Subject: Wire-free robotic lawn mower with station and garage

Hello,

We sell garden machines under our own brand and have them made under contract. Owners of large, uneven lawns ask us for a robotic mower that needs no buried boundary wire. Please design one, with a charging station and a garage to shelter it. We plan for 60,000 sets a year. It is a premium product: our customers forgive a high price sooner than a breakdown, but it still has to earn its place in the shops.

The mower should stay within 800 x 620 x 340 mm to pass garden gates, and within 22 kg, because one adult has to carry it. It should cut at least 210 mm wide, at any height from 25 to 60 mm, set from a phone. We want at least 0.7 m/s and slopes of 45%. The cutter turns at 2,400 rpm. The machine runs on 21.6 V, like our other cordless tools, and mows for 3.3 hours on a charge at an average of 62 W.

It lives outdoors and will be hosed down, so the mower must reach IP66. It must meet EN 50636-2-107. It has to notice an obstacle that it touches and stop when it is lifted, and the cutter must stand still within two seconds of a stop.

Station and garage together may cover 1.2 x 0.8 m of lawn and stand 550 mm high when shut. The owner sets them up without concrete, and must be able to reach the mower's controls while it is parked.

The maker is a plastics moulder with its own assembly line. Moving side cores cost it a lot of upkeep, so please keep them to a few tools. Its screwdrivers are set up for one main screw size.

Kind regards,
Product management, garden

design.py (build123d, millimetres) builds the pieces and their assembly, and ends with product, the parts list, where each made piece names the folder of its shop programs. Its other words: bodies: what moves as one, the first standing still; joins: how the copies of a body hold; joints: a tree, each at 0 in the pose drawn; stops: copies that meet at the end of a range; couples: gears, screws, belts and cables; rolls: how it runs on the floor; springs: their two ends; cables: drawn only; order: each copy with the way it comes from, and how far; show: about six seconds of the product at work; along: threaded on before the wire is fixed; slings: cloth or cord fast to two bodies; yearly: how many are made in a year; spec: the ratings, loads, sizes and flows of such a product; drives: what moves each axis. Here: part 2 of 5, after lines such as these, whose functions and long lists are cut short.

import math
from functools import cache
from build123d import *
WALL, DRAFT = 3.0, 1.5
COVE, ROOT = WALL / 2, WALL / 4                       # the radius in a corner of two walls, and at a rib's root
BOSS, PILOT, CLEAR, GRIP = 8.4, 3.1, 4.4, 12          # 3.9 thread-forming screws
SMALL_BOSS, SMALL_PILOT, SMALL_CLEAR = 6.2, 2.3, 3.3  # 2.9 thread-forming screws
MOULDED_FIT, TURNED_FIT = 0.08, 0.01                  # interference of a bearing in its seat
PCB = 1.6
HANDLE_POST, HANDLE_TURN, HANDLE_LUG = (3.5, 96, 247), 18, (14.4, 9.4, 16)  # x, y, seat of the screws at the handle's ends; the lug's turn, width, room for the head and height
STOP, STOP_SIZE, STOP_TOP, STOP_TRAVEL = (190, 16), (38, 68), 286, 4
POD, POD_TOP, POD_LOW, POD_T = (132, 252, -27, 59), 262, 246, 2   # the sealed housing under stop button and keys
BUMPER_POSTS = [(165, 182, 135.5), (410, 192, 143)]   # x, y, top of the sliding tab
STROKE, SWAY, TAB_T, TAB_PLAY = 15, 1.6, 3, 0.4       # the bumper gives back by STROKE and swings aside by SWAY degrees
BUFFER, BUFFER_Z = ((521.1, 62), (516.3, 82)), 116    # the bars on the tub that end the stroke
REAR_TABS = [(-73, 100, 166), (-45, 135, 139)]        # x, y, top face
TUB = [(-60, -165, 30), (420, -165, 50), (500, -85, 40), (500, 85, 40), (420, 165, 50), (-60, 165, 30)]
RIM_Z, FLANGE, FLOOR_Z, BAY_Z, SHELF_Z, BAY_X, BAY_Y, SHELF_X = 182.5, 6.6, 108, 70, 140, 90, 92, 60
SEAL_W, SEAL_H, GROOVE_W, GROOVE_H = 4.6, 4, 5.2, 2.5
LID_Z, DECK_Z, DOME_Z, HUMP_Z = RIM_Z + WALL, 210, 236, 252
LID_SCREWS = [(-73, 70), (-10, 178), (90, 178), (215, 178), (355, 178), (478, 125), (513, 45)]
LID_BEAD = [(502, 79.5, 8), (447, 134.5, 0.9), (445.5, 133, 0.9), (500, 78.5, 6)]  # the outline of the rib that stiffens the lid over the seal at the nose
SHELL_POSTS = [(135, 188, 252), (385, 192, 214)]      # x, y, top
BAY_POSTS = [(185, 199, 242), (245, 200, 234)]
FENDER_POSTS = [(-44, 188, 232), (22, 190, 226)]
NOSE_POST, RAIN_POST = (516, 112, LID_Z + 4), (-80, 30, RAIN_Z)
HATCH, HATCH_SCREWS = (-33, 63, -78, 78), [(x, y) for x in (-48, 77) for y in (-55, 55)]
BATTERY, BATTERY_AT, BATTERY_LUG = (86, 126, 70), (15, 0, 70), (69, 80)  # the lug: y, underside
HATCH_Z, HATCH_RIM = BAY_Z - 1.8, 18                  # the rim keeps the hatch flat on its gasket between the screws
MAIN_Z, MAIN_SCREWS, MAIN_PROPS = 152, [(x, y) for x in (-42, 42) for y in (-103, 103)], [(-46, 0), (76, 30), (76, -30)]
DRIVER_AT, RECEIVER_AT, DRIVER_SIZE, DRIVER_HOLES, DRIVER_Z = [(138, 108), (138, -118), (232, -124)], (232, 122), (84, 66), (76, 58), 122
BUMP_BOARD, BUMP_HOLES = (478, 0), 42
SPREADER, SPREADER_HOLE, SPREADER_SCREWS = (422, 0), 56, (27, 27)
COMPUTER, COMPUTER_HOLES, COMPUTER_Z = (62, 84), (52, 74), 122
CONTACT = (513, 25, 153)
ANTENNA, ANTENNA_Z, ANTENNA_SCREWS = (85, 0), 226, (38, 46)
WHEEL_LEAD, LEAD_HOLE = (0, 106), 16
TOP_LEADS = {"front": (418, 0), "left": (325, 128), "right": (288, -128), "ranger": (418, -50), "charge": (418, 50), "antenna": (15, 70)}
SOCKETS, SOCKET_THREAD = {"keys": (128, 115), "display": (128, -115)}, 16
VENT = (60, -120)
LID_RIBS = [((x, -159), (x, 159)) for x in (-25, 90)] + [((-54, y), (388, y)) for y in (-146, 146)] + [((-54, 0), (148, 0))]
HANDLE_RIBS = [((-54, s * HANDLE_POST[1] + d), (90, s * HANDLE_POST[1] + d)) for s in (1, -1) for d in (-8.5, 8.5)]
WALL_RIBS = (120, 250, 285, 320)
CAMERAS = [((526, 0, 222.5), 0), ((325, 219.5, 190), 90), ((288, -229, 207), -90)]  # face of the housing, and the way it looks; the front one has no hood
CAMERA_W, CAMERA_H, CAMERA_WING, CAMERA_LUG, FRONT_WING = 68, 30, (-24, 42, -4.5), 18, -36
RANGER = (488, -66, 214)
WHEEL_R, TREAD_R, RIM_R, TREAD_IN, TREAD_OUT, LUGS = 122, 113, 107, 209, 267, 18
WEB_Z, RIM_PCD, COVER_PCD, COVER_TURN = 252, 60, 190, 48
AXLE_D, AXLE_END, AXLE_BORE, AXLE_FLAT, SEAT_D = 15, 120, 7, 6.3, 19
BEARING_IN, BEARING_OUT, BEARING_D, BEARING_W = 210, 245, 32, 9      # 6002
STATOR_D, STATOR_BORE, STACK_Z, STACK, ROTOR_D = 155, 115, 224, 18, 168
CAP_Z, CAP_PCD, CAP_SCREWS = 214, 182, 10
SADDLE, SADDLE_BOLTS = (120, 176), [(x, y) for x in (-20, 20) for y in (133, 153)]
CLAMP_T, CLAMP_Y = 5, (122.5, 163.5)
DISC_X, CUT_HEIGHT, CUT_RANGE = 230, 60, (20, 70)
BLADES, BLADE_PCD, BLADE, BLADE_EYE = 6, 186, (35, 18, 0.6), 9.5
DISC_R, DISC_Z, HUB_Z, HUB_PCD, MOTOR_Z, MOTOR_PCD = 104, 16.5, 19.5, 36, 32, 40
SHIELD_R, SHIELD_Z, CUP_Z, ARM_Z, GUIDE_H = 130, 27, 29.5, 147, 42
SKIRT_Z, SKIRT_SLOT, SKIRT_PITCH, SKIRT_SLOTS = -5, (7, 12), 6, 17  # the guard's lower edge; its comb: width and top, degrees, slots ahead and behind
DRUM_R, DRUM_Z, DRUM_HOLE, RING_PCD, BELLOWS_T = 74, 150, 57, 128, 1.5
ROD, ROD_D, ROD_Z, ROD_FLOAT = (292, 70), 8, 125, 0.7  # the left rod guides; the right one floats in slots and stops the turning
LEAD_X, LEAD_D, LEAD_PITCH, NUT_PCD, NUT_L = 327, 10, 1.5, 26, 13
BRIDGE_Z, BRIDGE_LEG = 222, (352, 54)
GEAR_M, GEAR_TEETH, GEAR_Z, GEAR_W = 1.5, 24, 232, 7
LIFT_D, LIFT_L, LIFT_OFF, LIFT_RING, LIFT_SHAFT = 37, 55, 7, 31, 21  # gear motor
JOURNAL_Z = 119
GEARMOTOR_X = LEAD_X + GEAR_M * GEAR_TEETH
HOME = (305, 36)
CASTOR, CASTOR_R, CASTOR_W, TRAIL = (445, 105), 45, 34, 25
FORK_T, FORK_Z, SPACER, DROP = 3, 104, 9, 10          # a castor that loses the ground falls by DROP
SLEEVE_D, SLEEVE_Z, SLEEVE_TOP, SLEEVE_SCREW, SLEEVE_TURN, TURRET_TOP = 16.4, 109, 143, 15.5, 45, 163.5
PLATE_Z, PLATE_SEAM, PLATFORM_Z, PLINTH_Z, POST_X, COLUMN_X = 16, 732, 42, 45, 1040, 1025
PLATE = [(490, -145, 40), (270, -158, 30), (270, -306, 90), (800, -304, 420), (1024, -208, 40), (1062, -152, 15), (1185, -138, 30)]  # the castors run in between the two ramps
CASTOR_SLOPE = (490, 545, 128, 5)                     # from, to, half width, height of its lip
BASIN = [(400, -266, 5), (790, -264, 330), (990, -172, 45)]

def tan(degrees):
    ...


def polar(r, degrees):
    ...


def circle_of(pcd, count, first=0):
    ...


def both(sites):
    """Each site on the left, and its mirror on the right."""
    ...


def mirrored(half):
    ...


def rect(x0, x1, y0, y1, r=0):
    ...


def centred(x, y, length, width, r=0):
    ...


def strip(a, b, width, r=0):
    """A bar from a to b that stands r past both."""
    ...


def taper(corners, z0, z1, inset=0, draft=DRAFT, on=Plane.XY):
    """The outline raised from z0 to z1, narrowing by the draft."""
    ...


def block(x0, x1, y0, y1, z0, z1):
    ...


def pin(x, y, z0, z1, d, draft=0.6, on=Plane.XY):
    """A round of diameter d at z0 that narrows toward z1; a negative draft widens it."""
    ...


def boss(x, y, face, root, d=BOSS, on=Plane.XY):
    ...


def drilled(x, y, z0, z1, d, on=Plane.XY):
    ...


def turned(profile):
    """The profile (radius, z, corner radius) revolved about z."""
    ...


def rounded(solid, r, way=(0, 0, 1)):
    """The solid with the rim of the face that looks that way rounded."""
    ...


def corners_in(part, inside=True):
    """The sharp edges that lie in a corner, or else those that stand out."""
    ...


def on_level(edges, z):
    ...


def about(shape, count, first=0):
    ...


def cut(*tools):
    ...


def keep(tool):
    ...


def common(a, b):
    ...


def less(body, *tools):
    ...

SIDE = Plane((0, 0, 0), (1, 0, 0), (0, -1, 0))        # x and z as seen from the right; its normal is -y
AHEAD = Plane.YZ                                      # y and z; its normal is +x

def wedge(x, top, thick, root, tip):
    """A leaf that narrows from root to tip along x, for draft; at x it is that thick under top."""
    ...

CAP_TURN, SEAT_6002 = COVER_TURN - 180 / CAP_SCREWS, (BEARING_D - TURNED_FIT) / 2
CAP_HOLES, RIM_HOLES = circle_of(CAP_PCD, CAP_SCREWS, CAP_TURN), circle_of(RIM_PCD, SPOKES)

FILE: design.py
SPIGOT_D, SPIGOT_Z, SEAL_D, SEAL_Z, EAR_H, RIM_TAP, STOCK = 39.9, WEB_Z + 7, 26, BEARING_IN - 8, 12, (8.5, 10.2), 0.6


def ears(z0, z1, draft):
    lug = taper(rect(ROTOR_D / 2 - 8, CAP_PCD / 2 + 5, -5, 5, 4.5), z0, z1, draft=draft)
    return about(less(lug, drilled(0, 0, 200, 260, ROTOR_D + 3)), CAP_SCREWS, CAP_TURN)


def make_hub_shell(stock=0):
    """With stock: as it comes out of the die."""
    r, lean, top = ROTOR_D / 2, stock and 0.7, SPIGOT_Z
    with BuildPart() as part:
        add(turned([(0, top), (SPIGOT_D / 2 - 0.5 + stock, top), (SPIGOT_D / 2 + stock, top - 0.5), (SPIGOT_D / 2 + stock * 1.4, WEB_Z + stock), (r + 1.5, WEB_Z + stock), (r + 3, WEB_Z - 1.5), (r + 4, CAP_Z - stock),
                    (r + 0.5 - stock, CAP_Z - stock), (r - stock, CAP_Z + 0.5), (r - stock - lean, STACK_Z + STACK + 2 - stock), (r - 1.5, STACK_Z + STACK + 2 - stock), (r - 2, WEB_Z - 3.5), (20.5, WEB_Z - 3.5),
                    (20, BEARING_OUT - 2), (SEAT_6002 + 0.5 - stock, BEARING_OUT - 2), (SEAT_6002 - stock, BEARING_OUT - 1.5), (SEAT_6002 - stock - lean / 2, BEARING_OUT + BEARING_W - stock),
                    (13, BEARING_OUT + BEARING_W - stock), (12.8, top - 3.3), (0, top - 3.3)]))
        add(ears(CAP_Z - stock, CAP_Z + EAR_H, 1.5))
        add([pin(x, y, WEB_Z - 13.5, WEB_Z - 2, 9.5, -2) for x, y in RIM_HOLES])
        if stock:
            cut(*[pin(x, y, CAP_Z - stock, CAP_Z + EAR_H, 2.9, 1.5) for x, y in CAP_HOLES])
        else:
            cut(*[drilled(x, y, CAP_Z, CAP_Z + EAR_H, 4) for x, y in CAP_HOLES], *[tapped(x, y, WEB_Z, -1, 5, *RIM_TAP) for x, y in RIM_HOLES])
    return part.part


def tapped(x, y, z, way, d, thread, depth):
    """A blind tapped hole with its tap drill and drill point."""
    core = d - {3: 0.5, 4: 0.7, 5: 0.8}[d]
    return turned([(0, z), (d / 2, z), (d / 2, z + way * thread), (core / 2, z + way * thread), (core / 2, z + way * depth), (0, z + way * (depth + 0.3 * core))]).translate((x, y, 0))


def make_hub_cap(stock=0):
    r, lean, seat = ROTOR_D / 2, stock and 0.3, SEAT_6002
    with BuildPart() as part:
        add(turned([(10 - stock * 1.6, BEARING_IN - 10), (16.5, BEARING_IN - 10), (17, BEARING_IN - 3), (20, BEARING_IN - 2), (20.5, CAP_Z - 3.5), (r + 3.8, CAP_Z - 3.5), (r + 4, CAP_Z + stock), (r - 0.03 + stock, CAP_Z + stock),
                    (r - 0.03 + stock - lean / 2, CAP_Z + 3), (r - 0.5 + stock - lean, CAP_Z + 3.5), (r - 3.5, CAP_Z + 3.5), (r - 4, CAP_Z - 0.5), (20.5, CAP_Z - 0.5), (20, BEARING_IN + BEARING_W),
                    (seat + 0.5 - stock, BEARING_IN + BEARING_W), (seat - stock, BEARING_IN + BEARING_W - 0.5), (seat - stock - lean, BEARING_IN + stock), (SEAL_D / 2 + 0.5 - stock, BEARING_IN + stock),
                    (SEAL_D / 2 - stock, BEARING_IN - 0.5), (SEAL_D / 2 - stock - lean, SEAL_Z + stock), (10 - stock, SEAL_Z + stock)]))
        add(ears(CAP_Z + stock, CAP_Z - 3.5, 3))
        if not stock:
            cut(*[drilled(x, y, CAP_Z - 4, CAP_Z, 4.5) for x, y in CAP_HOLES])
    return part.part


HUB_SEAT = (231, 243)


def make_stator_carrier(stock=0):
    r, lean, (z0, z1) = STATOR_BORE / 2 - 0.03, stock and 0.35, HUB_SEAT
    with BuildPart() as part:
        add(turned([(SEAT_D / 2 + 0.6, z0), (r - 3.5, z0), (r - 2.8, STACK_Z - 6), (r + 2.3, STACK_Z - 6), (r + 2.1, STACK_Z + stock), (r + stock + lean, STACK_Z + stock), (r + stock, STACK_Z + STACK - 0.5),
                    (r - 0.5 + stock, STACK_Z + STACK), (r - 3, STACK_Z + STACK), (r - 3.5, z0 + 3.5), (14.5, z0 + 3.5), (14, z1), (SEAT_D / 2 - stock - lean, z1), (SEAT_D / 2 - stock, z0 + 0.6 + stock)]))
        cut(*[pin(x, y, z0 + 4, z0 - 1, 22, 5) for x, y in circle_of(70, 6)])
    return part.part


AXLE_BAR, AXLE_TIP, AXLE_HOLE, FLAT_Z = 22, BEARING_OUT + BEARING_W, 8, (CLAMP_Y[0] - 0.2, CLAMP_Y[1] + 0.2)


def axle_ends():
    """The outline from each end to the collar."""
    r, seat, collar = AXLE_D / 2, SEAT_D / 2, HUB_SEAT[0]
    return ([(r - 0.5, AXLE_END), (r, AXLE_END + 0.5), (r, BEARING_IN + BEARING_W), (seat, BEARING_IN + BEARING_W), (seat, collar - 2), (AXLE_BAR / 2, collar - 2)],
            [(r - 0.5, AXLE_TIP), (r, AXLE_TIP - 0.5), (r, BEARING_OUT), (seat - 0.49, BEARING_OUT), (seat + 0.01, BEARING_OUT - 0.5), (seat + 0.01, collar), (AXLE_BAR / 2, collar)])


def make_axle():
    """The stator carrier's seat is knurled."""
    (inner, outer), r = axle_ends(), AXLE_HOLE / 2
    lead_hole = Location((0, 0, STACK_Z), (0, 90, 0)) * turned([(0, 0), (r, r * tan(20)), (r, 12), (0, 12)])
    with BuildPart() as part:
        add(turned([(AXLE_BORE / 2, AXLE_END), *inner, *outer[::-1], (AXLE_BORE / 2, AXLE_TIP)]))
        cut(block(AXLE_FLAT, 9, -9, 9, *FLAT_Z), lead_hole)
    return part.part


SLOTS, POLES, TOOTH_ROOT, TOOTH_TIP = 36, 40, STATOR_BORE / 2 + 5, STATOR_D / 2 - 2


def make_stator_stack():
    with BuildPart() as part:
        with BuildSketch(Plane.XY.offset(STACK_Z)):
            Circle(STATOR_D / 2)
            Circle(STATOR_BORE / 2, mode=Mode.SUBTRACT)
            with PolarLocations(0, SLOTS, 180 / SLOTS):
                Polygon(mirrored([(TOOTH_ROOT, -2.6), (TOOTH_TIP, -3.75), (TOOTH_TIP, -1), (TOOTH_TIP + 3, -1)]), align=None, mode=Mode.SUBTRACT)
        extrude(amount=STACK)
    return part.part


def make_stator_windings():
    """The coils and their star ring."""
    with BuildPart() as part:
        add(about(block(TOOTH_ROOT + 1, TOOTH_TIP - 1, -5.1, 5.1, STACK_Z - 4.5, STACK_Z + STACK + 4.5), SLOTS))
        add(turned(rect(TOOTH_ROOT - 1, TOOTH_ROOT + 7, STACK_Z - 5.5, STACK_Z - 4)))
        cut(*about(block(TOOTH_ROOT, TOOTH_TIP, -2.95, 2.95, STACK_Z, STACK_Z + STACK), SLOTS))
    return part.part


def make_magnet_ring():
    with BuildPart() as part:
        add(turned(rect(ROTOR_D / 2 - 3.2, ROTOR_D / 2 - 0.03, STACK_Z - 2, STACK_Z + STACK + 2)))
        add(about(block(STATOR_D / 2 + 0.6, ROTOR_D / 2 - 2.9, -5.4, 5.4, STACK_Z, STACK_Z + STACK), POLES))
    return part.part


def make_axle_saddle():
    """Its origin lies on the axle, midway between the rows of bolts."""
    rows = [y for _, y in SADDLE_BOLTS[:2]]
    mid, top, low = sum(rows) / 2, SHELF_Z - WHEEL_R, -AXLE_FLAT + 0.3
    with BuildPart() as part:
        add(taper(rect(-28, 28, SADDLE[0] - mid, SADDLE[1] - mid, 5), top - 3.5, top, draft=3))
        add([taper(rect(-22, 22, y - mid - 2, y - mid + 2), top - 3, low, draft=1.5) for y in rows + [SADDLE[1] - 4]])
        add([taper(rect(x - 2, x + 2, rows[0] - mid, SADDLE[1] - 2 - mid), top - 3, low + 1, draft=1.5) for x in (-20, 20)])
        add([pin(x, y - mid, top - 3, low, 12, 1.5) for x, y in SADDLE_BOLTS])
        r = AXLE_D / 2 + 0.02
        with BuildSketch(SIDE):
            Circle(r)
            Polygon((-r, 0), (-r - 0.5, -8), (r + 0.5, -8), (r, 0), align=None)
        extrude(amount=40, both=True, mode=Mode.SUBTRACT)
        cut(*[pin(x, y - mid, low, top, 6.8, 1.5) for x, y in SADDLE_BOLTS])
    return part.part


CLAMP_HOLES = [(x, y - sum(CLAMP_Y) / 2) for x, y in SADDLE_BOLTS]
CLAMP_SIZE, CLAMP_HOLE = (61, CLAMP_Y[1] - CLAMP_Y[0], 5), 5.5


def make_axle_clamp():
    with BuildPart() as part:
        with BuildSketch():
            RectangleRounded(*CLAMP_SIZE)
            with Locations(CLAMP_HOLES):
                Circle(CLAMP_HOLE / 2, mode=Mode.SUBTRACT)
        extrude(amount=CLAMP_T)
    return part.part


# ---- Chassis
@cache
def tub_body(inset):
    """Its corners are rounded so that the wall stays even; the foot of each shelf comes first, for the other rounds to run over."""
    under = [(-100, BAY_Y), (BAY_X, BAY_Y, 12), (BAY_X, -BAY_Y, 12), (-100, -BAY_Y), (-100, -250), (600, -250), (600, 250), (-100, 250)]
    with BuildPart() as body:
        add(taper(TUB, RIM_Z + inset, BAY_Z + inset, inset * (1 - tan(DRAFT))))
        cut(taper(under, BAY_Z - 10, FLOOR_Z + inset, -inset), pin(DISC_X, 0, FLOOR_Z - 10, DRUM_Z - WALL + inset, 2 * (DRUM_R - 1.7 + inset), DRAFT))
        cut(*[taper(rect(-100, SHELF_X, s * BAY_Y, s * 250), BAY_Z - 10, SHELF_Z + inset, -inset) for s in (1, -1)])
        fillet(on_level(body.edges(), FLOOR_Z + inset).filter_by_position(Axis.X, SHELF_X - 5, SHELF_X + 5), 2 * COVE + WALL - inset)
        fillet(corners_in(body), COVE + inset)
        fillet(corners_in(body, False).filter_by_position(Axis.Z, 0, RIM_Z - 1), COVE + WALL - inset)
    return body.part


def ear(x, y, z0, z1, width=13):
    """A lug from the chassis rim out to a screw, square to the nearest wall."""
    side = math.copysign(1, y)
    way = Vector(0.7, 0.7 * side) if x > 440 and abs(y) > 80 else Vector(1, 0) if x > 440 else Vector(-1, 0) if x < -62 else Vector(0, side)
    return taper(strip(tuple(Vector(x, y) - way * 45), (x, y), width, width / 2 - 0.4), z0, z1, draft=0)


def corners_of(at, size):
    return [(at[0] + a * size[0] / 2, at[1] + b * size[1] / 2) for a in (-1, 1) for b in (-1, 1)]


SEAL_MID = WALL - 2.2 - GROOVE_W / 2
BOARD_POSTS = [p for at in DRIVER_AT + [RECEIVER_AT] for p in corners_of(at, DRIVER_HOLES)] + [(BUMP_BOARD[0], s * BUMP_HOLES / 2) for s in (1, -1)]
RING_SCREWS = [(DISC_X + x, y) for x, y in circle_of(RING_PCD, 8, 22.5)]
SPREADER_AT = corners_of(SPREADER, [2 * v for v in SPREADER_SCREWS])
LEG_Z, SEAT_608, SEAT_626 = FLOOR_Z + 15, (22 - MOULDED_FIT) / 2, (19 - MOULDED_FIT) / 2


def seat_side(r, bottom, mouth):
    """The side of a bearing's seat, with its lead-in."""
    return [(r, bottom), (r, mouth - math.copysign(0.5, mouth - bottom)), (r + 0.5, mouth)]


CASTOR_SEATS = [Location((x, y, 0), (0, 0, -math.copysign(SLEEVE_TURN, y))) for x, y in both([CASTOR])]
SLEEVE_FOOT, SLEEVE_SEAT = strip((-SLEEVE_SCREW, 0), (SLEEVE_SCREW, 0), SLEEVE_D + 1, 6), SLEEVE_Z + WALL
SLEEVE_SCREWS = [tuple((seat * Pos(s * SLEEVE_SCREW, 0, 0)).position)[:2] for seat in CASTOR_SEATS for s in (1, -1)]


def make_tub():
    floor, shelf, under_rim = FLOOR_Z + WALL, SHELF_Z + WALL, RIM_Z - WALL
    hanging = both([(x, y, RIM_Z - 15) for x, y in LID_SCREWS] + [REAR_TABS[0], CONTACT] + [(x, y, z + TAB_PLAY) for x, y, z in BUMPER_POSTS])
    long_posts = [p for p in hanging if p[2] < 160]
    with BuildPart() as flange:
        add([taper(TUB, RIM_Z, RIM_Z - 10), taper(TUB, RIM_Z, RIM_Z - GROOVE_H - 2.5, -FLANGE)])
        fillet(corners_in(flange), COVE)
    with BuildPart() as part:
        add(tub_body(0))
        add(turned([(29.2, FLOOR_Z + 1), (29.4, FLOOR_Z - 6), (31.4, FLOOR_Z - 6), (31.6, FLOOR_Z + 1)]).translate((*SPREADER, 0)))
        add([boss(x, y, FLOOR_Z - 10, FLOOR_Z + 1) for x, y in SPREADER_AT] + [boss(x, y, DRUM_Z - 14, DRUM_Z - 1) for x, y in RING_SCREWS])
        fillet(on_level(corners_in(part), FLOOR_Z) + on_level(corners_in(part), DRUM_Z - WALL), ROOT)
        add([taper(rect(x - 1.1, x + 1.1, s * (TUB[-1][1] - 5), s * (y + 9)), z + TAB_PLAY + 0.2, RIM_Z - 1, draft=-0.5) for x, y, z in BUMPER_POSTS for s in (1, -1)])
        for (x0, y0), (x1, y1) in zip(both(BUFFER[:1]), both(BUFFER[1:])):
            add([taper(bar, RIM_Z, BUFFER_Z, draft=0.55) for bar in (strip((x0, y0), (x1, y1), 3.2), strip((495, (y0 + y1) / 2), ((x0 + x1) / 2, (y0 + y1) / 2), 3.2))])
        add([taper(centred(x, s * (TUB[-1][1] + 1), 2.6, 9), RIM_Z - 2, FLOOR_Z + 6, draft=0.55) for x in WALL_RIBS for s in (1, -1)])
        fillet(corners_in(part).filter_by(lambda e: e.bounding_box().size.Z > 20), ROOT)
        add(flange.part)
        add([ear(x, y, under_rim, RIM_Z) for x, y, _ in hanging])
        add([boss(x, y, z, RIM_Z - 1) for x, y, z in hanging])
        add([taper(centred(x, y, 13, 21, 3), under_rim, RIM_Z, draft=0) for x, y, _ in both(BUMPER_POSTS)])
        cut(tub_body(WALL))
        cut(rounded(less(*[taper(TUB, RIM_Z, RIM_Z - GROOVE_H, SEAL_MID + s * GROOVE_W / 2, 0) for s in (-1, 1)]).solid(), ROOT, (0, 0, -1)))
        add([boss(x, y, DRIVER_Z, floor - 1, SMALL_BOSS) for x, y in BOARD_POSTS] + [boss(x, y, LEG_Z, floor - 1) for x, y in both([BRIDGE_LEG])]
            + [boss(x, y, ROD_Z, floor - 1, 14) for x, y in both([ROD])] + [boss(LEAD_X, 0, JOURNAL_Z + 6, floor - 1, 23.5)])
        fillet(on_level(corners_in(part), floor), ROOT)
        add([boss(x, y, MAIN_Z, shelf - 1, SMALL_BOSS) for x, y in MAIN_SCREWS]
            + [boss(x, y, MAIN_Z, BAY_Z + 1, SMALL_BOSS + 1) for x, y in MAIN_PROPS]
            + [boss(x, y, BAY_Z + 14, BAY_Z + 1) for x, y in HATCH_SCREWS] + [boss(x, y, SHELF_Z + 14, shelf - 1) for x, y, _ in both(REAR_TABS[1:])] + [boss(x, y, z, SHELF_Z + 1) for x, y, z in both(REAR_TABS[1:])]
            + [boss(x, y, SHELF_Z + 12, shelf - 1, 11.5) for x, y in both(SADDLE_BOLTS)]
            + [boss(x, y, TURRET_TOP, floor - 1, 21) for x, y in both([CASTOR])] + [boss(x, y, SLEEVE_SEAT + 14, floor - 1) for x, y in SLEEVE_SCREWS]
            + [seat * taper(SLEEVE_FOOT, floor - 1, SLEEVE_SEAT + WALL, -3.4) for seat in CASTOR_SEATS]
            + [seat * taper(centred(0, 0, 2 * SLEEVE_SCREW, 4.6), SLEEVE_SEAT, SLEEVE_SEAT + 13, draft=0.6) for seat in CASTOR_SEATS])
        add([common(taper(strip((x, y), end, 2.6), floor - 1, SLEEVE_TOP, draft=0.6), tub_body(1.5)) for x, y in both([CASTOR]) for end in ((x + 45, y), (x, y * 1.4))])
        add([taper(rect(x - 1.1, x + 1.1, s * 97, s * 162), shelf - 1, shelf + 6, draft=0.8) for x in (-20, 20) for s in (1, -1)] +
            [taper(strip((x - 9, y), (x - 48, y), 2.2), floor - 1, floor + 20, draft=0.6) for x, y in both([CASTOR])])
        cut(drilled(DISC_X, 0, DRUM_Z - 4, DRUM_Z + 1, 2 * DRUM_HOLE), taper(rect(*HATCH, 8), BAY_Z - 1, BAY_Z + 4, draft=0), drilled(*SPREADER, FLOOR_Z - 1, floor + 1, SPREADER_HOLE),
            *[drilled(x, y, SHELF_Z - 1, shelf + 1, LEAD_HOLE) for x, y in both([WHEEL_LEAD])])
        cut(*[pin(x, y, RIM_Z, RIM_Z - GRIP, PILOT) for x, y in both(LID_SCREWS)], *[pin(x, y, z, z + GRIP, PILOT) for x, y, z in long_posts + both(REAR_TABS)],
            *[pin(x, y, RIM_Z, z + GRIP + 2, 4.8) for x, y, z in long_posts], *[pin(x, y, BAY_Z, BAY_Z + GRIP, PILOT) for x, y in HATCH_SCREWS],
            *[pin(x, y, DRIVER_Z, DRIVER_Z - 9.5, SMALL_PILOT) for x, y in BOARD_POSTS], *[pin(x, y, MAIN_Z, MAIN_Z - 9.5, SMALL_PILOT) for x, y in MAIN_SCREWS + MAIN_PROPS],
            *[pin(x, y, BAY_Z, MAIN_Z - GRIP, 4.8) for x, y in MAIN_PROPS],
            *[pin(x, y, floor, floor - 11, PILOT) for x, y in SPREADER_AT], *[pin(x, y, DRUM_Z, DRUM_Z - GRIP, PILOT) for x, y in RING_SCREWS],
            *[pin(x, y, LEG_Z, LEG_Z - GRIP, PILOT) for x, y in both([BRIDGE_LEG])], *[drilled(x, y, SHELF_Z, SHELF_Z + 9.5, 6) for x, y in both(SADDLE_BOLTS)],
            *[drilled(x, y, floor, ROD_Z, ROD_D - 0.04) for x, y in both([ROD])],
            turned([(0, floor), (7.6, floor), (7.8, JOURNAL_Z), *seat_side(SEAT_626, JOURNAL_Z, JOURNAL_Z + 6), (0, JOURNAL_Z + 6)]).translate((LEAD_X, 0, 0)),
            *[seat * taper(SLEEVE_FOOT, FLOOR_Z, SLEEVE_SEAT, -0.5) for seat in CASTOR_SEATS], *[pin(x, y, SLEEVE_SEAT, SLEEVE_SEAT + GRIP - 0.5, PILOT) for x, y in SLEEVE_SCREWS],
            *[pin(x, y, SLEEVE_SEAT, TURRET_TOP - 2.5, SLEEVE_D + 0.25) for x, y in both([CASTOR])])
    return part.part


def make_lid_seal():
    """A cord of six sides, of closed-cell silicone sponge (45 kPa at 35%), squeezed by 37%; it is soft enough to follow the lid between its screws."""
    with BuildPart() as part:
        add([taper(TUB, SEAL_H / 2, z, SEAL_MID - SEAL_W / 2, 15) for z in (0, SEAL_H)])
        cut(*[taper(TUB, SEAL_H / 2, z, SEAL_MID + SEAL_W / 2, -15) for z in (0, SEAL_H)])
    return part.part


def camera_place(number):
    at, turn = CAMERAS[number]
    return Location(at, (0, 0, turn))


CAMERA_POSTS = [tuple((camera_place(k) * Pos(CAMERA_WING[0] if k else FRONT_WING, s * CAMERA_WING[1], CAMERA_WING[2])).position) for k in range(3) for s in (1, -1)]
ANTENNA_POSTS = [(x, y, ANTENNA_Z) for x, y in corners_of(ANTENNA, [2 * v for v in ANTENNA_SCREWS])]
PROP_Z = POD_LOW - POD_T - 0.5  # backs the key housing when the stop button is struck
COVER_POSTS = both(SHELL_POSTS + FENDER_POSTS + [RAIN_POST]) + BAY_POSTS


@cache
def lid_body(inset):
    deck = [TUB[0], (440, -165, 60), (440, 165, 60), TUB[-1]]
    with BuildPart() as body:
        add(taper(TUB, RIM_Z - inset, LID_Z - inset, -FLANGE, 0))
        for plan, foot, top, back in ((deck, RIM_Z - inset, DECK_Z, WALL), (rect(152, 402, -92, 92, 30), DECK_Z - 6, DOME_Z, 0), (rect(298, 392, -28, 28, 24), DOME_Z - 6, HUMP_Z, 0)):
            add(rounded(taper(plan, foot, top - inset, back + inset, 3), COVE + WALL - inset))
        fillet(corners_in(body), COVE + inset)
    return body.part

def make_lid():
    screws, posts, handle = both(LID_SCREWS), CAMERA_POSTS + ANTENNA_POSTS + [RANGER], both([HANDLE_POST])
    with BuildPart() as ribs:
        for a, b in LID_RIBS + HANDLE_RIBS:
            add([taper(strip(a, b, 6, 2), DECK_Z - WALL, DECK_Z - 2, draft=0), taper(strip(a, b, 2), DECK_Z - 2.5, DECK_Z - 13, draft=0.6)])
        fillet(on_level(corners_in(ribs), DECK_Z - WALL), ROOT)
    with BuildPart() as part:
        add(lid_body(0))
        add(taper(mirrored(LID_BEAD), LID_Z - 1, LID_Z + 11, draft=1))
        add([pin(x, y, z, DECK_Z - 1, 10, -3.5) for x, y, z in handle])
        fillet(corners_in(part), ROOT)
        add([ear(x, y, RIM_Z, LID_Z) for x, y in screws] + [ear(x, y, RIM_Z, LID_Z, 21) for x, y, _ in COVER_POSTS + both([NOSE_POST])] + [ear(x, y, RIM_Z, LID_Z) for x, y, _ in CAMERA_POSTS[2:]])
        add([pin(x, y, z, RIM_Z + 1, 14.6, -1) for x, y, z in COVER_POSTS + both([NOSE_POST])])
        add([taper(rect(x + d - 1.2, x + d + 1.2, math.copysign(148, y), y), RIM_Z + 1, DECK_Z - 1, draft=0.6) for x, y, _ in COVER_POSTS if abs(y) > TUB[-1][1] for d in (-5.5, 5.5)])
        add(pin(*STOP, PROP_Z, DOME_Z - 1, 12, -1))
        add([boss(x, y, z, RIM_Z + 1) if z > LID_Z else boss(x, y, z - 15, RIM_Z + 1) for x, y, z in posts])
        cut(lid_body(WALL))
        add(common(ribs.part, lid_body(WALL / 2)))
        cut(*[pin(x, y, z - WALL, RIM_Z - 1, 9.6, -1) for x, y, z in COVER_POSTS + both([NOSE_POST])], *[pin(x, y, z, min(z - GRIP, DECK_Z - 0.5), PILOT) for x, y, z in posts],
            *[pin(x, y, RIM_Z, z - GRIP - 2, 4.8) for x, y, z in posts if LID_Z < z < ANTENNA_Z], *[drilled(x, y, RIM_Z, LID_Z, CLEAR) for x, y in screws],
            *[drilled(x, y, DECK_Z - 4, DECK_Z + 1, LEAD_HOLE) for x, y in TOP_LEADS.values()], *[drilled(x, y, DECK_Z - 4, DECK_Z + 1, SOCKET_THREAD + 0.4) for x, y in SOCKETS.values()],
            drilled(*VENT, DECK_Z - 4, DECK_Z + 1, 12.4), pin(*STOP, PROP_Z - WALL, DOME_Z - 4, 7, -1))
        cut(*[drilled(x, y, z - 4, z + 1, CLEAR) for x, y, z in COVER_POSTS + both([NOSE_POST])])
        cut(*[pin(x, y, z - GRIP - WALL, DECK_Z - 4, 6.6, -3.5) for x, y, z in handle], *[pin(x, y, z, z - GRIP, PILOT) for x, y, z in handle])
    return part.part


def make_battery_hatch():
    x0, x1, y0, y1 = HATCH
    lugs = [(BATTERY_AT[0], s * BATTERY_LUG[0]) for s in (1, -1)]
    with BuildPart() as part:
        add(taper(rect(x0 - 22, x1 + 22, y0 - 10, y1 + 10, 12), HATCH_Z - WALL, HATCH_Z, draft=0))
        add(less(taper(rect(*HATCH, 8), HATCH_Z, HATCH_Z + HATCH_RIM, 0.4, 0.6), taper(rect(*HATCH, 8), HATCH_Z, HATCH_Z + HATCH_RIM, 2.8, -0.6)))
        fillet(corners_in(part), COVE)
        add([drilled(x, y, HATCH_Z, BAY_Z, 9) for x, y in HATCH_SCREWS] + [boss(x, y, BATTERY_LUG[1], HATCH_Z) for x, y in lugs])
        add([block(x0 + 8, x1 - 8, y - 1, y + 1, HATCH_Z, BATTERY_AT[2] - 0.2) for y in (-45, -15, 15, 45)])
        cut(*[drilled(x, y, HATCH_Z - WALL, BAY_Z, CLEAR) for x, y in HATCH_SCREWS], *[pin(x, y, BATTERY_LUG[1], BATTERY_LUG[1] - 11.5, PILOT) for x, y in lugs])
    return part.part


GASKET, GASKET_T = (HATCH[1] - HATCH[0] + 3, HATCH[3] - HATCH[2] + 3, 9), 3  # closed-cell EPDM, squeezed by 40%
GASKET_W = 6


def make_hatch_gasket():
    with BuildPart() as part:
        with BuildSketch():
            RectangleRounded(GASKET[0] + 2 * GASKET_W, GASKET[1] + 2 * GASKET_W, GASKET[2] + GASKET_W)
            RectangleRounded(*GASKET, mode=Mode.SUBTRACT)
        extrude(amount=GASKET_T)
    return part.part


def make_battery():
    lug = BATTERY_LUG[1] - BATTERY_AT[2]
    with BuildPart() as part:
        add(taper(centred(0, 0, *BATTERY[:2], 10), 0, BATTERY[2], draft=0))
        add(taper(centred(0, 0, 16, 2 * BATTERY_LUG[0] + 10, 6), lug, lug + WALL, draft=0))
        add(block(18, 34, -12, 12, BATTERY[2], BATTERY[2] + 5))
        cut(*[drilled(0, s * BATTERY_LUG[0], lug, lug + WALL, CLEAR) for s in (1, -1)])
    return part.part


def make_heat_spreader():
    """Its origin lies on the tub's floor; the fins hang through it into the air."""
    top = COMPUTER_Z - FLOOR_Z - WALL
    with BuildPart() as part:
        add(taper(centred(0, 0, 72, 114, 8), 0, 3.5, draft=3))
        add([taper(centred(0, y, 2 * math.sqrt(26 ** 2 - (abs(y) + 1.6) ** 2), 3), 1, -13, draft=2) for y in (-18, -10.8, -3.6, 3.6, 10.8, 18)])
        add([pin(x, y, top, 3, 6.6, -2) for x, y in corners_of((0, 0), COMPUTER_HOLES)])
        add(taper(centred(0, 0, 26, 26, 4), 3, top - 4.5, draft=4))
        cut(turned([(30, -1), (32.9, -1), (32.7, 1.5), (30.2, 1.5)]), *[pin(x, y, 3.5, 0, 4.9, 3) for x, y in corners_of((0, 0), [2 * v for v in SPREADER_SCREWS])],
            *[pin(x, y, top, top - 9, 2.6, 1.5) for x, y in corners_of((0, 0), COMPUTER_HOLES)])
    return part.part


def module(size, holes, parts):
    """A bought circuit module: its board, with cans and chips (x, y, length, width, from, to)."""
    with BuildPart() as part:
        add(taper(centred(0, 0, *size, 3), 0, PCB, draft=0))
        add([taper(centred(*p[:4]), p[4], p[5], draft=0) for p in parts])
        cut(*[drilled(x, y, 0, PCB, 3.2) for x, y in corners_of((0, 0), holes)])
    return part.part


def make_vision_computer():
    return module(COMPUTER, COMPUTER_HOLES, [(0, 0, 22, 22, -4.5, 0), (0, 14, 30, 12, PCB, 3), (0, -14, 30, 12, PCB, 3), (25, 0, 6, 50, PCB, 7), (-25, 0, 6, 20, PCB, 7)])


def make_rtk_receiver():
    return module(DRIVER_SIZE, DRIVER_HOLES, [(-14, 4, 24, 26, PCB, 5), (17, 4, 30, 32, PCB, 4.5), (0, -27, 20, 6, PCB, 8), (-14, 26, 5, 5, PCB, 6)])


PLATE_T, GROUND_PLATE = 1, (100, 112, 8)
ANTENNA_FIX = [(-25, 0), (25, 0)]
PLATE_PUNCHES = [(0, 0, 12), *[(x, y, 3.4) for x, y in ANTENNA_FIX], *[(x, y, CLEAR) for x, y in corners_of((0, 0), [2 * v for v in ANTENNA_SCREWS])]]


def make_ground_plate():
    with BuildPart() as part:
        with BuildSketch():
            RectangleRounded(*GROUND_PLATE)
            for x, y, d in PLATE_PUNCHES:
                with Locations((x, y)):
                    Circle(d / 2, mode=Mode.SUBTRACT)
        extrude(amount=PLATE_T)
    return part.part


def make_antenna():
    with BuildPart() as part:
        add(turned([(0, -4), (3, -4), (3, 0), (45, 0), (45, 12), (38, 22), (25, 24.4), (0, 24.4)]))
        cut(*[drilled(x, y, 0, 7, 3) for x, y in ANTENNA_FIX])
    return part.part


def make_camera_housing():
    """It looks along +x from its origin."""
    wx, wy, wz = CAMERA_WING
    with BuildPart() as part:
        add(taper(centred(0, 0, CAMERA_W, CAMERA_H, 4), 0, -10.5, 0, 12, AHEAD))
        cut(rounded(taper(centred(0, 0, CAMERA_W, CAMERA_H, 5.4), 0, -8, 2, 16, AHEAD), ROOT, (-1, 0, 0)))
        add([boss(s * CAMERA_LUG, 0, -19, -10, SMALL_BOSS, AHEAD) for s in (1, -1)])
        for s in (1, -1):
            wing = [(0, 32.5), (0, wy + 8), (wx - 7, wy + 7.5), (wx - 7, wy + 2.4), (wx + 2.4, wy + 2.2), (wx + 2.4, wy - 2.2), (wx - 7, wy - 2.4), (wx - 7, wy - 7.5), (-10, 31)]
            add(common(taper([(x, s * y) for x, y in wing], wz - 1, wz + 4, draft=0), wedge(wx, wz + WALL, WALL, 1, wx - 8)))
        cut(drilled(0, 0, -11, -7, 14.4, AHEAD), *[pin(s * CAMERA_LUG, 0, -19, -10.3, SMALL_PILOT, on=AHEAD) for s in (1, -1)])
    return part.part


def make_camera_bracket():
    """Holds the front camera's lens close behind the sensor window, where it looks down over the nose. It looks along +x from its origin."""
    (_, wy, wz), wx = CAMERA_WING, FRONT_WING
    with BuildPart() as part:
        add(taper(centred(0, 0, 54, 22, 3), -12.5, -10, draft=0, on=AHEAD))
        add([boss(s * CAMERA_LUG, 0, -19, -12, SMALL_BOSS, AHEAD) for s in (1, -1)])
        for s in (1, -1):
            wing = [(-11, 22.6), (-11, 30), (-18, 37), (wx + 5, wy + 8), (wx - 7, wy + 7.5), (wx - 7, wy + 2.4), (wx + 2.4, wy + 2.2), (wx + 2.4, wy - 2.2), (wx - 7, wy - 2.4), (wx - 7, wy - 7.5), (-24, 24)]
            add(common(taper([(x, s * y) for x, y in wing], wz - 1, wz + 4, draft=0), wedge(wx, wz + WALL, WALL, -10, wx - 8)))
        cut(drilled(0, 0, -13, -9, 14.4, AHEAD), *[pin(s * CAMERA_LUG, 0, -19, -10, SMALL_PILOT, on=AHEAD) for s in (1, -1)])
    return part.part


def make_camera():
    with BuildPart() as part:
        add([taper(centred(0, 0, 44, 24, 3), -21, -19, draft=0, on=AHEAD), block(-29, -21, -12, 12, -12, 12), drilled(0, 0, -19, -8.6, 14, AHEAD)])
        cut(*[drilled(s * CAMERA_LUG, 0, -22, -18, 3.2, AHEAD) for s in (1, -1)])
    return part.part


def make_camera_window():
    with BuildPart() as part:
        add(taper(centred(0, 0, 57, 19.5, 1), -8, -6.9, draft=0, on=AHEAD))
    return part.part


def make_ranger():
    with BuildPart() as part:
        add([taper(centred(3, 0, 20, 16, 3), 0, WALL, draft=0), block(8, 18, -9, 9, 0, 15), drilled(-4, 8, 18, 19, 5, AHEAD), drilled(4, 8, 18, 19, 5, AHEAD)])
        cut(drilled(0, 0, 0, WALL, CLEAR))
    return part.part


CONTACT_T, CONTACT_W, CONTACT_R = 1.5, 14, 2
CONTACT_RUN = [(x, z - CONTACT_T / 2) for x, z in ((-13.4, 0), (7, 0), (14, -6), (28, -6), (40, 0))]


def bent_strip(run, t, width):
    """A strip along its middle line (x, z), with its bends rounded."""
    with BuildPart() as part:
        with BuildSketch(SIDE):
            with BuildLine():
                FilletPolyline(run, radius=CONTACT_R + t / 2)
            trace(line_width=t)
        extrude(amount=width / 2, both=True)
    return part.part


def make_charging_contact():
    """A stiff shoe under its post, kept from turning by the tub's wall; the station's leaf rides down its toe onto its sole."""
    with BuildPart() as part:
        add(bent_strip(CONTACT_RUN, CONTACT_T, CONTACT_W))
        cut(drilled(0, 0, -2, 1, CLEAR))
    return part.part


# ---- Cutter and its lift
BLADE_HOLE, BLADE_BEVEL, SCREW_TOP, SOCKET = 5.9, 22, -3.8, (2.5, 2)


def make_blade():
    """Its origin is the eye; both long edges are ground."""
    length, width, t = BLADE
    with BuildPart() as part:
        with BuildSketch(AHEAD.offset(-BLADE_EYE)):
            Polygon((-width / 2, 0), (width / 2, 0), (width / 2 - t / tan(BLADE_BEVEL), t), (t / tan(BLADE_BEVEL) - width / 2, t), align=None)
        extrude(amount=length)
        cut(drilled(0, 0, 0, t, BLADE_HOLE))
    return part.part


RELIEF = (3.1, 1.0)


def blade_screw_outline(thread=2, neck=RELIEF[0] / 2):
    return [(0, 5.5), (thread - 0.4, 5.5), (thread, 5.1), (thread, RELIEF[1]), (neck, RELIEF[1]), (neck, 0), (2.8, 0), (2.8, -1.2), (4.3, -1.2), (4.3, -3.2), (3.9, SCREW_TOP), (0, SCREW_TOP)]


def make_blade_screw():
    """M4; its shoulder seats on the insert at z = 0 and leaves the blade free."""
    with BuildPart() as part:
        add(turned(blade_screw_outline()))
        with BuildSketch(Plane.XY.offset(SCREW_TOP)):
            RegularPolygon(SOCKET[0] / 2, 6, major_radius=False)
        extrude(amount=SOCKET[1], mode=Mode.SUBTRACT)
    return part.part


DISC_SEAT = 1.2


def make_disc():
    with BuildPart() as part:
        add(turned([(12.1, DISC_Z - WALL), (29, DISC_Z - WALL), (72, DISC_SEAT), (DISC_R - 3, DISC_SEAT), (DISC_R, 7), (DISC_R - 2.6, 7), (DISC_R - 4.4, DISC_SEAT + WALL), (73, DISC_SEAT + WALL), (30, DISC_Z), (12.1, DISC_Z)]))
        add([boss(x, y, 10.5, 3, 10) for x, y in circle_of(BLADE_PCD, BLADES)])
        add(about(taper([(34, DISC_Z - 2.5), (72, 3), (90, 3), (90, 8), (72, 9)], -1, 1, draft=0, on=SIDE), BLADES))
        cut(*[drilled(x, y, DISC_SEAT, DISC_SEAT + 7.3, 5) for x, y in circle_of(BLADE_PCD, BLADES)], *[drilled(x, y, 10, 22, 4.5) for x, y in circle_of(HUB_PCD, 3)])
    return part.part


def d_bore(d, flat, z0, z1):
    return common(drilled(0, 0, z0, z1, d), block(-d, flat - d / 2, -d, d, z0, z1))


HUB_D, HUB_T, HUB_SPIGOT, HUB_RECESS, HUB_NECK, HUB_LOW, HUB_STEP, HUB_TOP, HUB_BORE = 48, 5, 24, 16, 16, DISC_Z - 2.5, 24, MOTOR_Z - 4, (8.03, 7.03)


def make_disc_hub():
    with BuildPart() as part:
        add(turned([(0, HUB_Z), (HUB_RECESS / 2, HUB_Z), (HUB_RECESS / 2, HUB_LOW), (HUB_SPIGOT / 2 - 0.5, HUB_LOW), (HUB_SPIGOT / 2, HUB_LOW + 0.5), (HUB_SPIGOT / 2, DISC_Z), (HUB_D / 2, DISC_Z),
                    (HUB_D / 2, DISC_Z + HUB_T), (HUB_SPIGOT / 2, DISC_Z + HUB_T), (HUB_SPIGOT / 2, HUB_STEP), (HUB_NECK / 2, HUB_STEP), (HUB_NECK / 2, HUB_TOP), (0, HUB_TOP)]))
        cut(d_bore(*HUB_BORE, 10, 30), *[drilled(x, y, 10, 30, 4) for x, y in circle_of(HUB_PCD, 3)])
    return part.part


def make_cutter_motor():
    """Its origin is the middle of its face."""
    with BuildPart() as part:
        add(turned([(4.05, 66), (4.05, 0), (6.5, 0), (6.5, -2.5), (15.25, -2.5), (15.25, 0), (29, 0), (29, 68), (27, 70), (0, 70), (0, 66)]))
        add(drilled(-15, 0, 70, 75, 10))
        cut(*[drilled(x, y, 0, 8, 4) for x, y in circle_of(MOTOR_PCD, 4, 45)])
    return part.part


def make_cutter_rotor():
    with BuildPart() as part:
        add(turned([(0, 65.95), (4, 65.95), (4, -0.05), (6, -0.05), (6, -4), (4, -4), (4, -12), (3, -12), (3, -21.5), (2.5, -22), (0, -22)]))
        cut(block(3, 5, -5, 5, -12, -4))
    return part.part


ROD_AT, LEAD_AT = [(ROD[0] - DISC_X, s * ROD[1]) for s in (1, -1)], LEAD_X - DISC_X
MOTOR_GROOVE = 1.15
ARM_H, ARM_RIB_Y = 12, 7  # the cup's arm: depth of its skirt and ribs, and the two ribs that run to the lift nut


def rod_slot(x, z0, z1):
    width = ROD_D + 0.15
    return taper(centred(x, -ROD[1], width, width + 2 * ROD_FLOAT, ROD_D / 2 - 0.4), z0, z1, draft=0)


def make_motor_cup():
    (rx, ry), low = ROD_AT[0], ARM_Z - GUIDE_H
    arm = [(-42, -24, 22), (-15, -49, 30), (rx - 2, -ry - 14, 11), (rx + 14, -ry - 2, 11), (LEAD_AT + 13, -18, 12)]
    with BuildPart() as part:
        add(taper(mirrored(arm), ARM_Z, ARM_Z - ARM_H, draft=1))
        cut(rounded(taper(mirrored(arm), ARM_Z - ARM_H, ARM_Z - WALL, 2.4, 1), 1.2))
        add(pin(0, 0, CUP_Z, ARM_Z - 1, 68, -1))
        add([taper(strip((20, s * 23), (rx - 4, s * (ry - 4.5)), 2.4), ARM_Z - 1, ARM_Z - ARM_H, draft=1) for s in (1, -1)])
        add([taper(rect(30, LEAD_AT - 10, y - 1.2, y + 1.2), ARM_Z - 1, ARM_Z - ARM_H, draft=1) for y in (ARM_RIB_Y, -ARM_RIB_Y)])
        fillet(corners_in(part), ROOT)
        add([boss(x, y, low, ARM_Z - 1, 16.4) for x, y in ROD_AT])
        add(boss(HOME[0] - DISC_X, HOME[1], ARM_Z - 5.5, ARM_Z - 1, 10))
        cut(turned(rect(23.7, 25.8, MOTOR_Z - MOTOR_GROOVE, MOTOR_Z + 1)))
        cut(rounded(pin(0, 0, MOTOR_Z, ARM_Z + 1, 62.4, -1), COVE, (0, 0, -1)), drilled(0, 0, CUP_Z, MOTOR_Z, 30.7), *[drilled(x, y, CUP_Z, MOTOR_Z, 4.5) for x, y in circle_of(MOTOR_PCD, 4, 45)])
        cut(turned([(0, low), (6.06, low), (6.06, low + 8), (5.1, low + 8), (5.4, ARM_Z - 8), (6.06, ARM_Z - 8), (6.06, ARM_Z), (0, ARM_Z)]).translate((rx, ry, 0)),
            rod_slot(rx, low, low + 8), pin(rx, -ry, low + 8, ARM_Z, 11, -1), drilled(LEAD_AT, 0, ARM_Z - 4, ARM_Z, 16.4), *[drilled(LEAD_AT, s * NUT_PCD / 2, ARM_Z - 4, ARM_Z, SMALL_CLEAR) for s in (1, -1)], drilled(HOME[0] - DISC_X, HOME[1], ARM_Z - 3, ARM_Z, 6.05))
    return part.part


LIP_STEP = 1.2


def make_shield():
    """Its skirt reaches below the blades: closed at the sides, a comb ahead and behind, where the grass enters."""
    z, r, (slot, top) = SHIELD_Z, SHIELD_R, SKIRT_SLOT
    with BuildPart() as part:
        add(turned([(9, z), (25, z, COVE), (26.5, z - LIP_STEP), (r - 13, z - LIP_STEP, COVE), (r - 4.5, z - 8, COVE), (r - 2.6, SKIRT_Z), (r, SKIRT_Z),
                    (r - 1.8, z - 6.8, COVE + 2.5), (r - 12, CUP_Z - LIP_STEP, COVE + 2.5), (27.5, CUP_Z - LIP_STEP, ROOT), (27, CUP_Z), (9, CUP_Z)]))
        add(about(taper(rect(58, r - 15, -1, 1), CUP_Z - 2, CUP_Z + 3.5, draft=1), 12))
        add(turned([(57, CUP_Z - 2), (59.2, CUP_Z - 2), (59, CUP_Z + 3.5), (57.2, CUP_Z + 3.5)]))
        fillet(on_level(corners_in(part), CUP_Z - LIP_STEP), ROOT)
        gap = taper(rect(r - 8, r + 3, -slot / 2, slot / 2), top, SKIRT_Z - 1, draft=-DRAFT)
        cut(*[tool for k in range(SKIRT_SLOTS) for tool in about(gap, 2, (k - SKIRT_SLOTS // 2) * SKIRT_PITCH)])
        cut(*[drilled(x, y, z - 2, CUP_Z, 4.5) for x, y in circle_of(MOTOR_PCD, 4, 45)])
    return part.part


def bellows_lines():
    """The inside and the outside of the bellows' wall, from the lip under the cup to the flange on the drum."""
    low, top, t, folds = CUP_Z - LIP_STEP - 0.15, DRUM_Z - CUT_HEIGHT, BELLOWS_T, 5
    pitch = (top - low - 10) / folds
    wave = [(42 + 10 * (k % 2), low + 5 + pitch * k / 2) for k in range(2 * folds + 1)]
    inside = [(28.5, low + t), (40, low + t)] + [(r - 1.6, z) for r, z in wave] + [(40.4, top + t)]
    outside = [(28.5, low), (41.8, low)] + [(r + 1.6, z) for r, z in wave] + [(42.6, top), (DRUM_HOLE + 3, top), (DRUM_HOLE + 3, top + t)]
    return inside, outside


def make_bellows():
    inside, outside = bellows_lines()
    with BuildPart() as part:
        add(turned(outside + inside[::-1]))
    return part.part


def make_bellows_ring():
    """It stands on the drum at z = 0 and squeezes the bellows' flange by a fifth."""
    with BuildPart() as part:
        add(turned([(44, LIP_STEP), (DRUM_HOLE + 3.6, LIP_STEP), (DRUM_HOLE + 3.7, 0), (70, 0), (69.8, 3.8), (44, 3.8)]))
        cut(*[drilled(x, y, 0, 4, CLEAR) for x, y in circle_of(RING_PCD, 8, 22.5)])
    return part.part


THREAD_Z, GEAR_FLAT = (JOURNAL_Z + 11, BRIDGE_Z - 4), 2.5
CLIP_D, CLIP_T, CLIP_Z = 4, 0.7, GEAR_Z + GEAR_W + 0.1  # E-clip DIN 6799 4
CLIP_GROOVE = (CLIP_Z, CLIP_Z + CLIP_T + 0.05)


def clip_groove():
    return turned(rect(CLIP_D / 2, 4, *CLIP_GROOVE))


def lead_screw_outline(thread=LEAD_D / 2, journal=3):
    (z0, z1), top = THREAD_Z, BRIDGE_Z + LIFT_SHAFT
    return [(0, JOURNAL_Z), (journal - 0.4, JOURNAL_Z), (journal, JOURNAL_Z + 0.4), (journal, JOURNAL_Z + 6), (4, JOURNAL_Z + 6), (4, z0), (thread, z0 + thread - 4), (thread, z1 - thread + 4), (4, z1),
            (4, BRIDGE_Z), (journal, BRIDGE_Z), (journal, top - 0.4), (journal - 0.4, top), (0, top)]


def make_lead_screw():
    """M10 x 1.5 between two 626 bearings; it locks itself."""
    with BuildPart() as part:
        add(turned(lead_screw_outline()))
        cut(block(GEAR_FLAT, 4, -4, 4, GEAR_Z, BRIDGE_Z + LIFT_SHAFT), clip_groove())
    return part.part


def make_lift_nut(tapped_out=True):
    """Its origin is the middle of the face that carries the cup's arm."""
    with BuildPart() as part:
        add(taper(strip((0, -NUT_PCD / 2), (0, NUT_PCD / 2), 9, 4), 0, -WALL))
        add([pin(0, 0, 0, -NUT_L, 16, 1), drilled(0, 0, 0, WALL, 16)] + [boss(0, s * NUT_PCD / 2, -8.5, -1, SMALL_BOSS) for s in (1, -1)])
        cut(drilled(0, 0, -NUT_L, WALL, LEAD_D) if tapped_out else pin(0, 0, WALL, -NUT_L, 8.4), *[pin(0, s * NUT_PCD / 2, 0, -8.5, SMALL_PILOT) for s in (1, -1)])
    return part.part


def make_lift_gear():
    """It slides onto its shaft's flat by hand and is kept by a clip, so that no press bears on the gear motor."""
    pitch = GEAR_M * GEAR_TEETH / 2
    base, tip, root = pitch * math.cos(math.radians(20)), pitch + GEAR_M, pitch - 1.25 * GEAR_M
    involute = lambda r: math.degrees(math.sqrt((r / base) ** 2 - 1) - math.acos(base / r))
    half = lambda r: 90 / GEAR_TEETH - math.degrees(0.06 / pitch) + involute(pitch) - involute(r)
    radii = [base + (tip - base) * k / 4 for k in range(5)]
    with BuildPart() as part:
        with BuildSketch():
            with BuildLine():
                for k in range(GEAR_TEETH):
                    a, b = 360 * k / GEAR_TEETH, 360 * (k + 1) / GEAR_TEETH
                    Line(polar(root, a - half(base)), polar(base, a - half(base)))
                    Spline([polar(r, a - half(r)) for r in radii])
                    Line(polar(tip, a - half(tip)), polar(tip, a + half(tip)))
                    Spline([polar(r, a + half(r)) for r in radii[::-1]])
                    Polyline(polar(base, a + half(base)), polar(root, a + half(base)), polar(root, b - half(base)))
            make_face()
        extrude(amount=GEAR_W)
        cut(turned([(6, GEAR_W), (13.6, GEAR_W), (13.4, 2.6), (6.2, 2.6)]), d_bore(6.04, 5.54, 0, GEAR_W))
        add(about(taper(rect(5, 14.5, -0.9, 0.9), 2, GEAR_W, draft=1), 6))
    return part.part


LIFT_SCREWS = [(GEARMOTOR_X + LIFT_OFF + x, y) for x, y in circle_of(LIFT_RING, 3)]


def make_lift_bridge():
    (rx, ry), (lx, ly), top = ROD, BRIDGE_LEG, BRIDGE_Z + WALL
    plan = mirrored([(rx - 11, -ry - 11, 10), (lx + 13, -ly - 13, 14), (392, -16, 12)])
    with BuildPart() as part:
        add(taper(plan, BRIDGE_Z, top + 4, draft=1))
        cut(rounded(taper(plan, top + 4, top, 2.2, 1), 1, (0, 0, -1)))
        add([pin(x, y, LEG_Z, BRIDGE_Z + 1, 14, -1) for x, y in both([BRIDGE_LEG])] + [boss(x, y, BRIDGE_Z - 5, BRIDGE_Z + 1, 14) for x, y in both([ROD])]
            + [boss(x, y, top + 3, BRIDGE_Z + 1, 13.5) for x, y in both([ROD])] + [boss(LEAD_X, 0, BRIDGE_Z + 8.5, BRIDGE_Z + 1, 24)])
        fillet(on_level(corners_in(part), BRIDGE_Z) + on_level(corners_in(part), top).filter_by_position(Axis.Y, -20, 20), ROOT)
        cut(*[pin(x, y, LEG_Z + WALL, top + 5, 9, -1) for x, y in both([BRIDGE_LEG])], *[drilled(x, y, LEG_Z, LEG_Z + WALL, CLEAR) for x, y in both([BRIDGE_LEG])],
            drilled(rx, ry, BRIDGE_Z - 5, top + 0.5, ROD_D + 0.06), rod_slot(rx, BRIDGE_Z - 5, top + 0.5), 
            turned([(0, BRIDGE_Z + 6), *seat_side(SEAT_626, BRIDGE_Z + 6, BRIDGE_Z), (0, BRIDGE_Z)]).translate((LEAD_X, 0, 0)), drilled(LEAD_X, 0, BRIDGE_Z, BRIDGE_Z + 9, 15),
            drilled(GEARMOTOR_X, 0, BRIDGE_Z, top, 12.3), *[drilled(x, y, BRIDGE_Z, top, 3.4) for x, y in LIFT_SCREWS])
    return part.part


def make_lift_motor():
    """Its shaft is the z axis; the gearbox lies toward +x."""
    with BuildPart() as part:
        add([drilled(LIFT_OFF, 0, 0, -24, LIFT_D), drilled(LIFT_OFF, 0, -24, -LIFT_L, 34.5), drilled(LIFT_OFF, 0, -LIFT_L, -LIFT_L - 4, 32.5), drilled(LIFT_OFF, 0, -LIFT_L, -LIFT_L - 13, 14),
             block(12, 22, -7.5, 7.5, -LIFT_L - 10, -LIFT_L), drilled(0, 0, 0, 6, 12)])
        cut(drilled(0, 0, -6, 6, 6.06), *[drilled(LIFT_OFF + x, y, 0, -4, 3) for x, y in circle_of(LIFT_RING, 3)])
    return part.part


def make_lift_shaft():
    """The motor is ordered with the flat and the clip's groove."""
    with BuildPart() as part:
        add(drilled(0, 0, -5.9, LIFT_SHAFT, 6))
        cut(block(GEAR_FLAT, 4, -4, 4, GEAR_Z - BRIDGE_Z, LIFT_SHAFT), clip_groove().translate((0, 0, -BRIDGE_Z)))
    return part.part


def make_hall_switch():
    with BuildPart() as part:
        add(taper(centred(0, 0, 14, 10, 1.5), 0, -4.5, draft=0))
    return part.part


# ---- Castor
FORK_IN, FORK_X, FORK_EYE, FORK_BEND, FORK_HOLE = 3 * SPACER + 14, (-22, 16), 12, 3, 8.2


def fork_leg():
    """A leg's corners (x, z, radius), from the bend down round the axle."""
    z = FORK_Z - FORK_T - FORK_BEND
    return [(FORK_X[0], z), (FORK_X[0], z - 6, 8), (-TRAIL - FORK_EYE - 3, CASTOR_R - FORK_EYE, 11), (-TRAIL + 7, CASTOR_R - FORK_EYE, 11), (FORK_X[1], z - 8, 8), (FORK_X[1], z)]


def make_castor_fork():
    half, z = FORK_IN / 2, FORK_Z - FORK_T - FORK_BEND
    with BuildPart() as part:
        add(taper([(-half - FORK_T, 20), (half + FORK_T, 20), (half + FORK_T, FORK_Z, FORK_BEND + FORK_T), (-half - FORK_T, FORK_Z, FORK_BEND + FORK_T)], -60, 40, draft=0, on=AHEAD))
        cut(taper([(-half, 10), (half, 10), (half, FORK_Z - FORK_T, FORK_BEND), (-half, FORK_Z - FORK_T, FORK_BEND)], -60, 40, draft=0, on=AHEAD))
        keep(taper([(FORK_X[0], FORK_Z + 1)] + fork_leg()[1:-1] + [(FORK_X[1], FORK_Z + 1)], -40, 40, draft=0, on=SIDE))
        cut(drilled(0, 0, z, FORK_Z, FORK_HOLE), drilled(-TRAIL, CASTOR_R, -40, 40, FORK_HOLE, SIDE))
    return part.part


SLEEVE_BORE, BUSH_L, BUSH_FLANGE, STEM_D, STEM_SOCKET = 10, 7.5, 1, 7.96, (3, 3.5)
STEM_END, STEM_SEAT, STEM_TIP, STEM_TAP = FORK_Z - FORK_T - 10.5, SLEEVE_Z - BUSH_FLANGE, SLEEVE_TOP + BUSH_FLANGE + DROP, (10.5, 12.5)


def stem_outline(thread=4, seat=STEM_D / 2):
    return [(0, STEM_END), (thread - 0.7, STEM_END), (thread, STEM_END + 0.7), (thread, FORK_Z - 1.8), (4, FORK_Z - 1.2), (4, FORK_Z), (7, FORK_Z), (7, STEM_SEAT),
            (seat, STEM_SEAT), (seat, STEM_TIP - 0.4), (seat - 0.4, STEM_TIP), (0, STEM_TIP)]


def make_castor_stem():
    """M8 below, with a socket to hold it by while the fork's nut goes on; M4 inside the top, for the magnet. It turns and slides in two bushes."""
    with BuildPart() as part:
        add(turned(stem_outline()))
        cut(tapped(0, 0, STEM_TIP, -1, 4, *STEM_TAP), hexagon(STEM_SOCKET[0], STEM_END, STEM_END + STEM_SOCKET[1]))
    return part.part


def make_castor_sleeve(reamed=True):
    """Carries the stem's bushes; it goes from below into a closed turret of the tub, so that no water passes the stem."""
    seat, waist = SLEEVE_BORE / 2, (SLEEVE_Z + SLEEVE_TOP) / 2
    bore = [(seat, SLEEVE_Z + 0.5), (seat, SLEEVE_TOP - 0.5)] if reamed else [(seat - 0.3, SLEEVE_Z + 0.8), (seat - 0.6, waist), (seat - 0.3, SLEEVE_TOP - 0.8)]
    with BuildPart() as part:
        add([taper(SLEEVE_FOOT, SLEEVE_Z, SLEEVE_SEAT), pin(0, 0, SLEEVE_SEAT, SLEEVE_TOP, SLEEVE_D)])
        cut(turned([(0, SLEEVE_Z), (seat + 0.5, SLEEVE_Z), *bore, (seat + 0.5, SLEEVE_TOP), (0, SLEEVE_TOP)]))
        cut(*[drilled(s * SLEEVE_SCREW, 0, SLEEVE_Z, SLEEVE_SEAT, CLEAR) for s in (1, -1)])
    return part.part


def make_castor_wheel():
    r, w, hub = CASTOR_R, CASTOR_W / 2, SPACER / 2 + 7
    with BuildPart() as part:
        with BuildSketch(Plane.XZ):
            with BuildLine():
                Polyline((9.6, 0), (9.7, hub - 7), *seat_side(SEAT_608, hub - 7, hub), (13.6, hub), (13.9, 1.5), (r - 3.8, 1.5), (r - 3.5, w), (r - 1.8, w))
                TangentArc((r, 0), (r - 1.8, w), tangent=(-0.03, 1))
                mirror(about=Plane.XZ)
            make_face()
        revolve()
        for way in (1, -1):
            add(about(taper(rect(13, r - 2.5, -1.1, 1.1), way, way * (hub - 2), draft=1), 6))
    return part.part


# ---- Charging station
def plate_body(inset):
    x0, x1, half, lip = CASTOR_SLOPE
    rise = lambda x: PLATE_Z + (PLATFORM_Z - PLATE_Z) * (x - 480) / 540
    side = [(200, -10), (1300, -10), (1300, PLATFORM_Z - inset), (1020, PLATFORM_Z - inset), (480, rise(480) - inset), (200, PLATE_Z - inset)]
    with BuildPart() as body:
        add(taper(mirrored(PLATE), -inset, PLATFORM_Z + 1, inset * 0.7, 20))
        keep(taper(side, -400, 400, draft=0, on=SIDE))
        cut(taper(mirrored(BASIN), PLATE_Z - inset, PLATFORM_Z + 5, -inset * 0.5, -25))
        slope = [(380, lip - inset), (x0, lip - inset), (x1, PLATE_Z + 1 - inset), (380, PLATE_Z + 1 - inset)]
        cut(common(taper(slope, -200, 200, draft=0, on=SIDE), taper(rect(390, 600, -half, half), lip - 1 - inset, PLATE_Z + 2, -inset * 0.7, -20)))
    return body.part


def peg_holes(sites, top):
    """Wells for the ground pegs: their walls, their room, and the holes."""
    return ([pin(x, y, 0, top - 1, 21, -8) for x, y in sites], [pin(x, y, WALL, top + 3, 16, -8) for x, y in sites] + [drilled(x, y, -1, WALL + 1, 11) for x, y in sites])
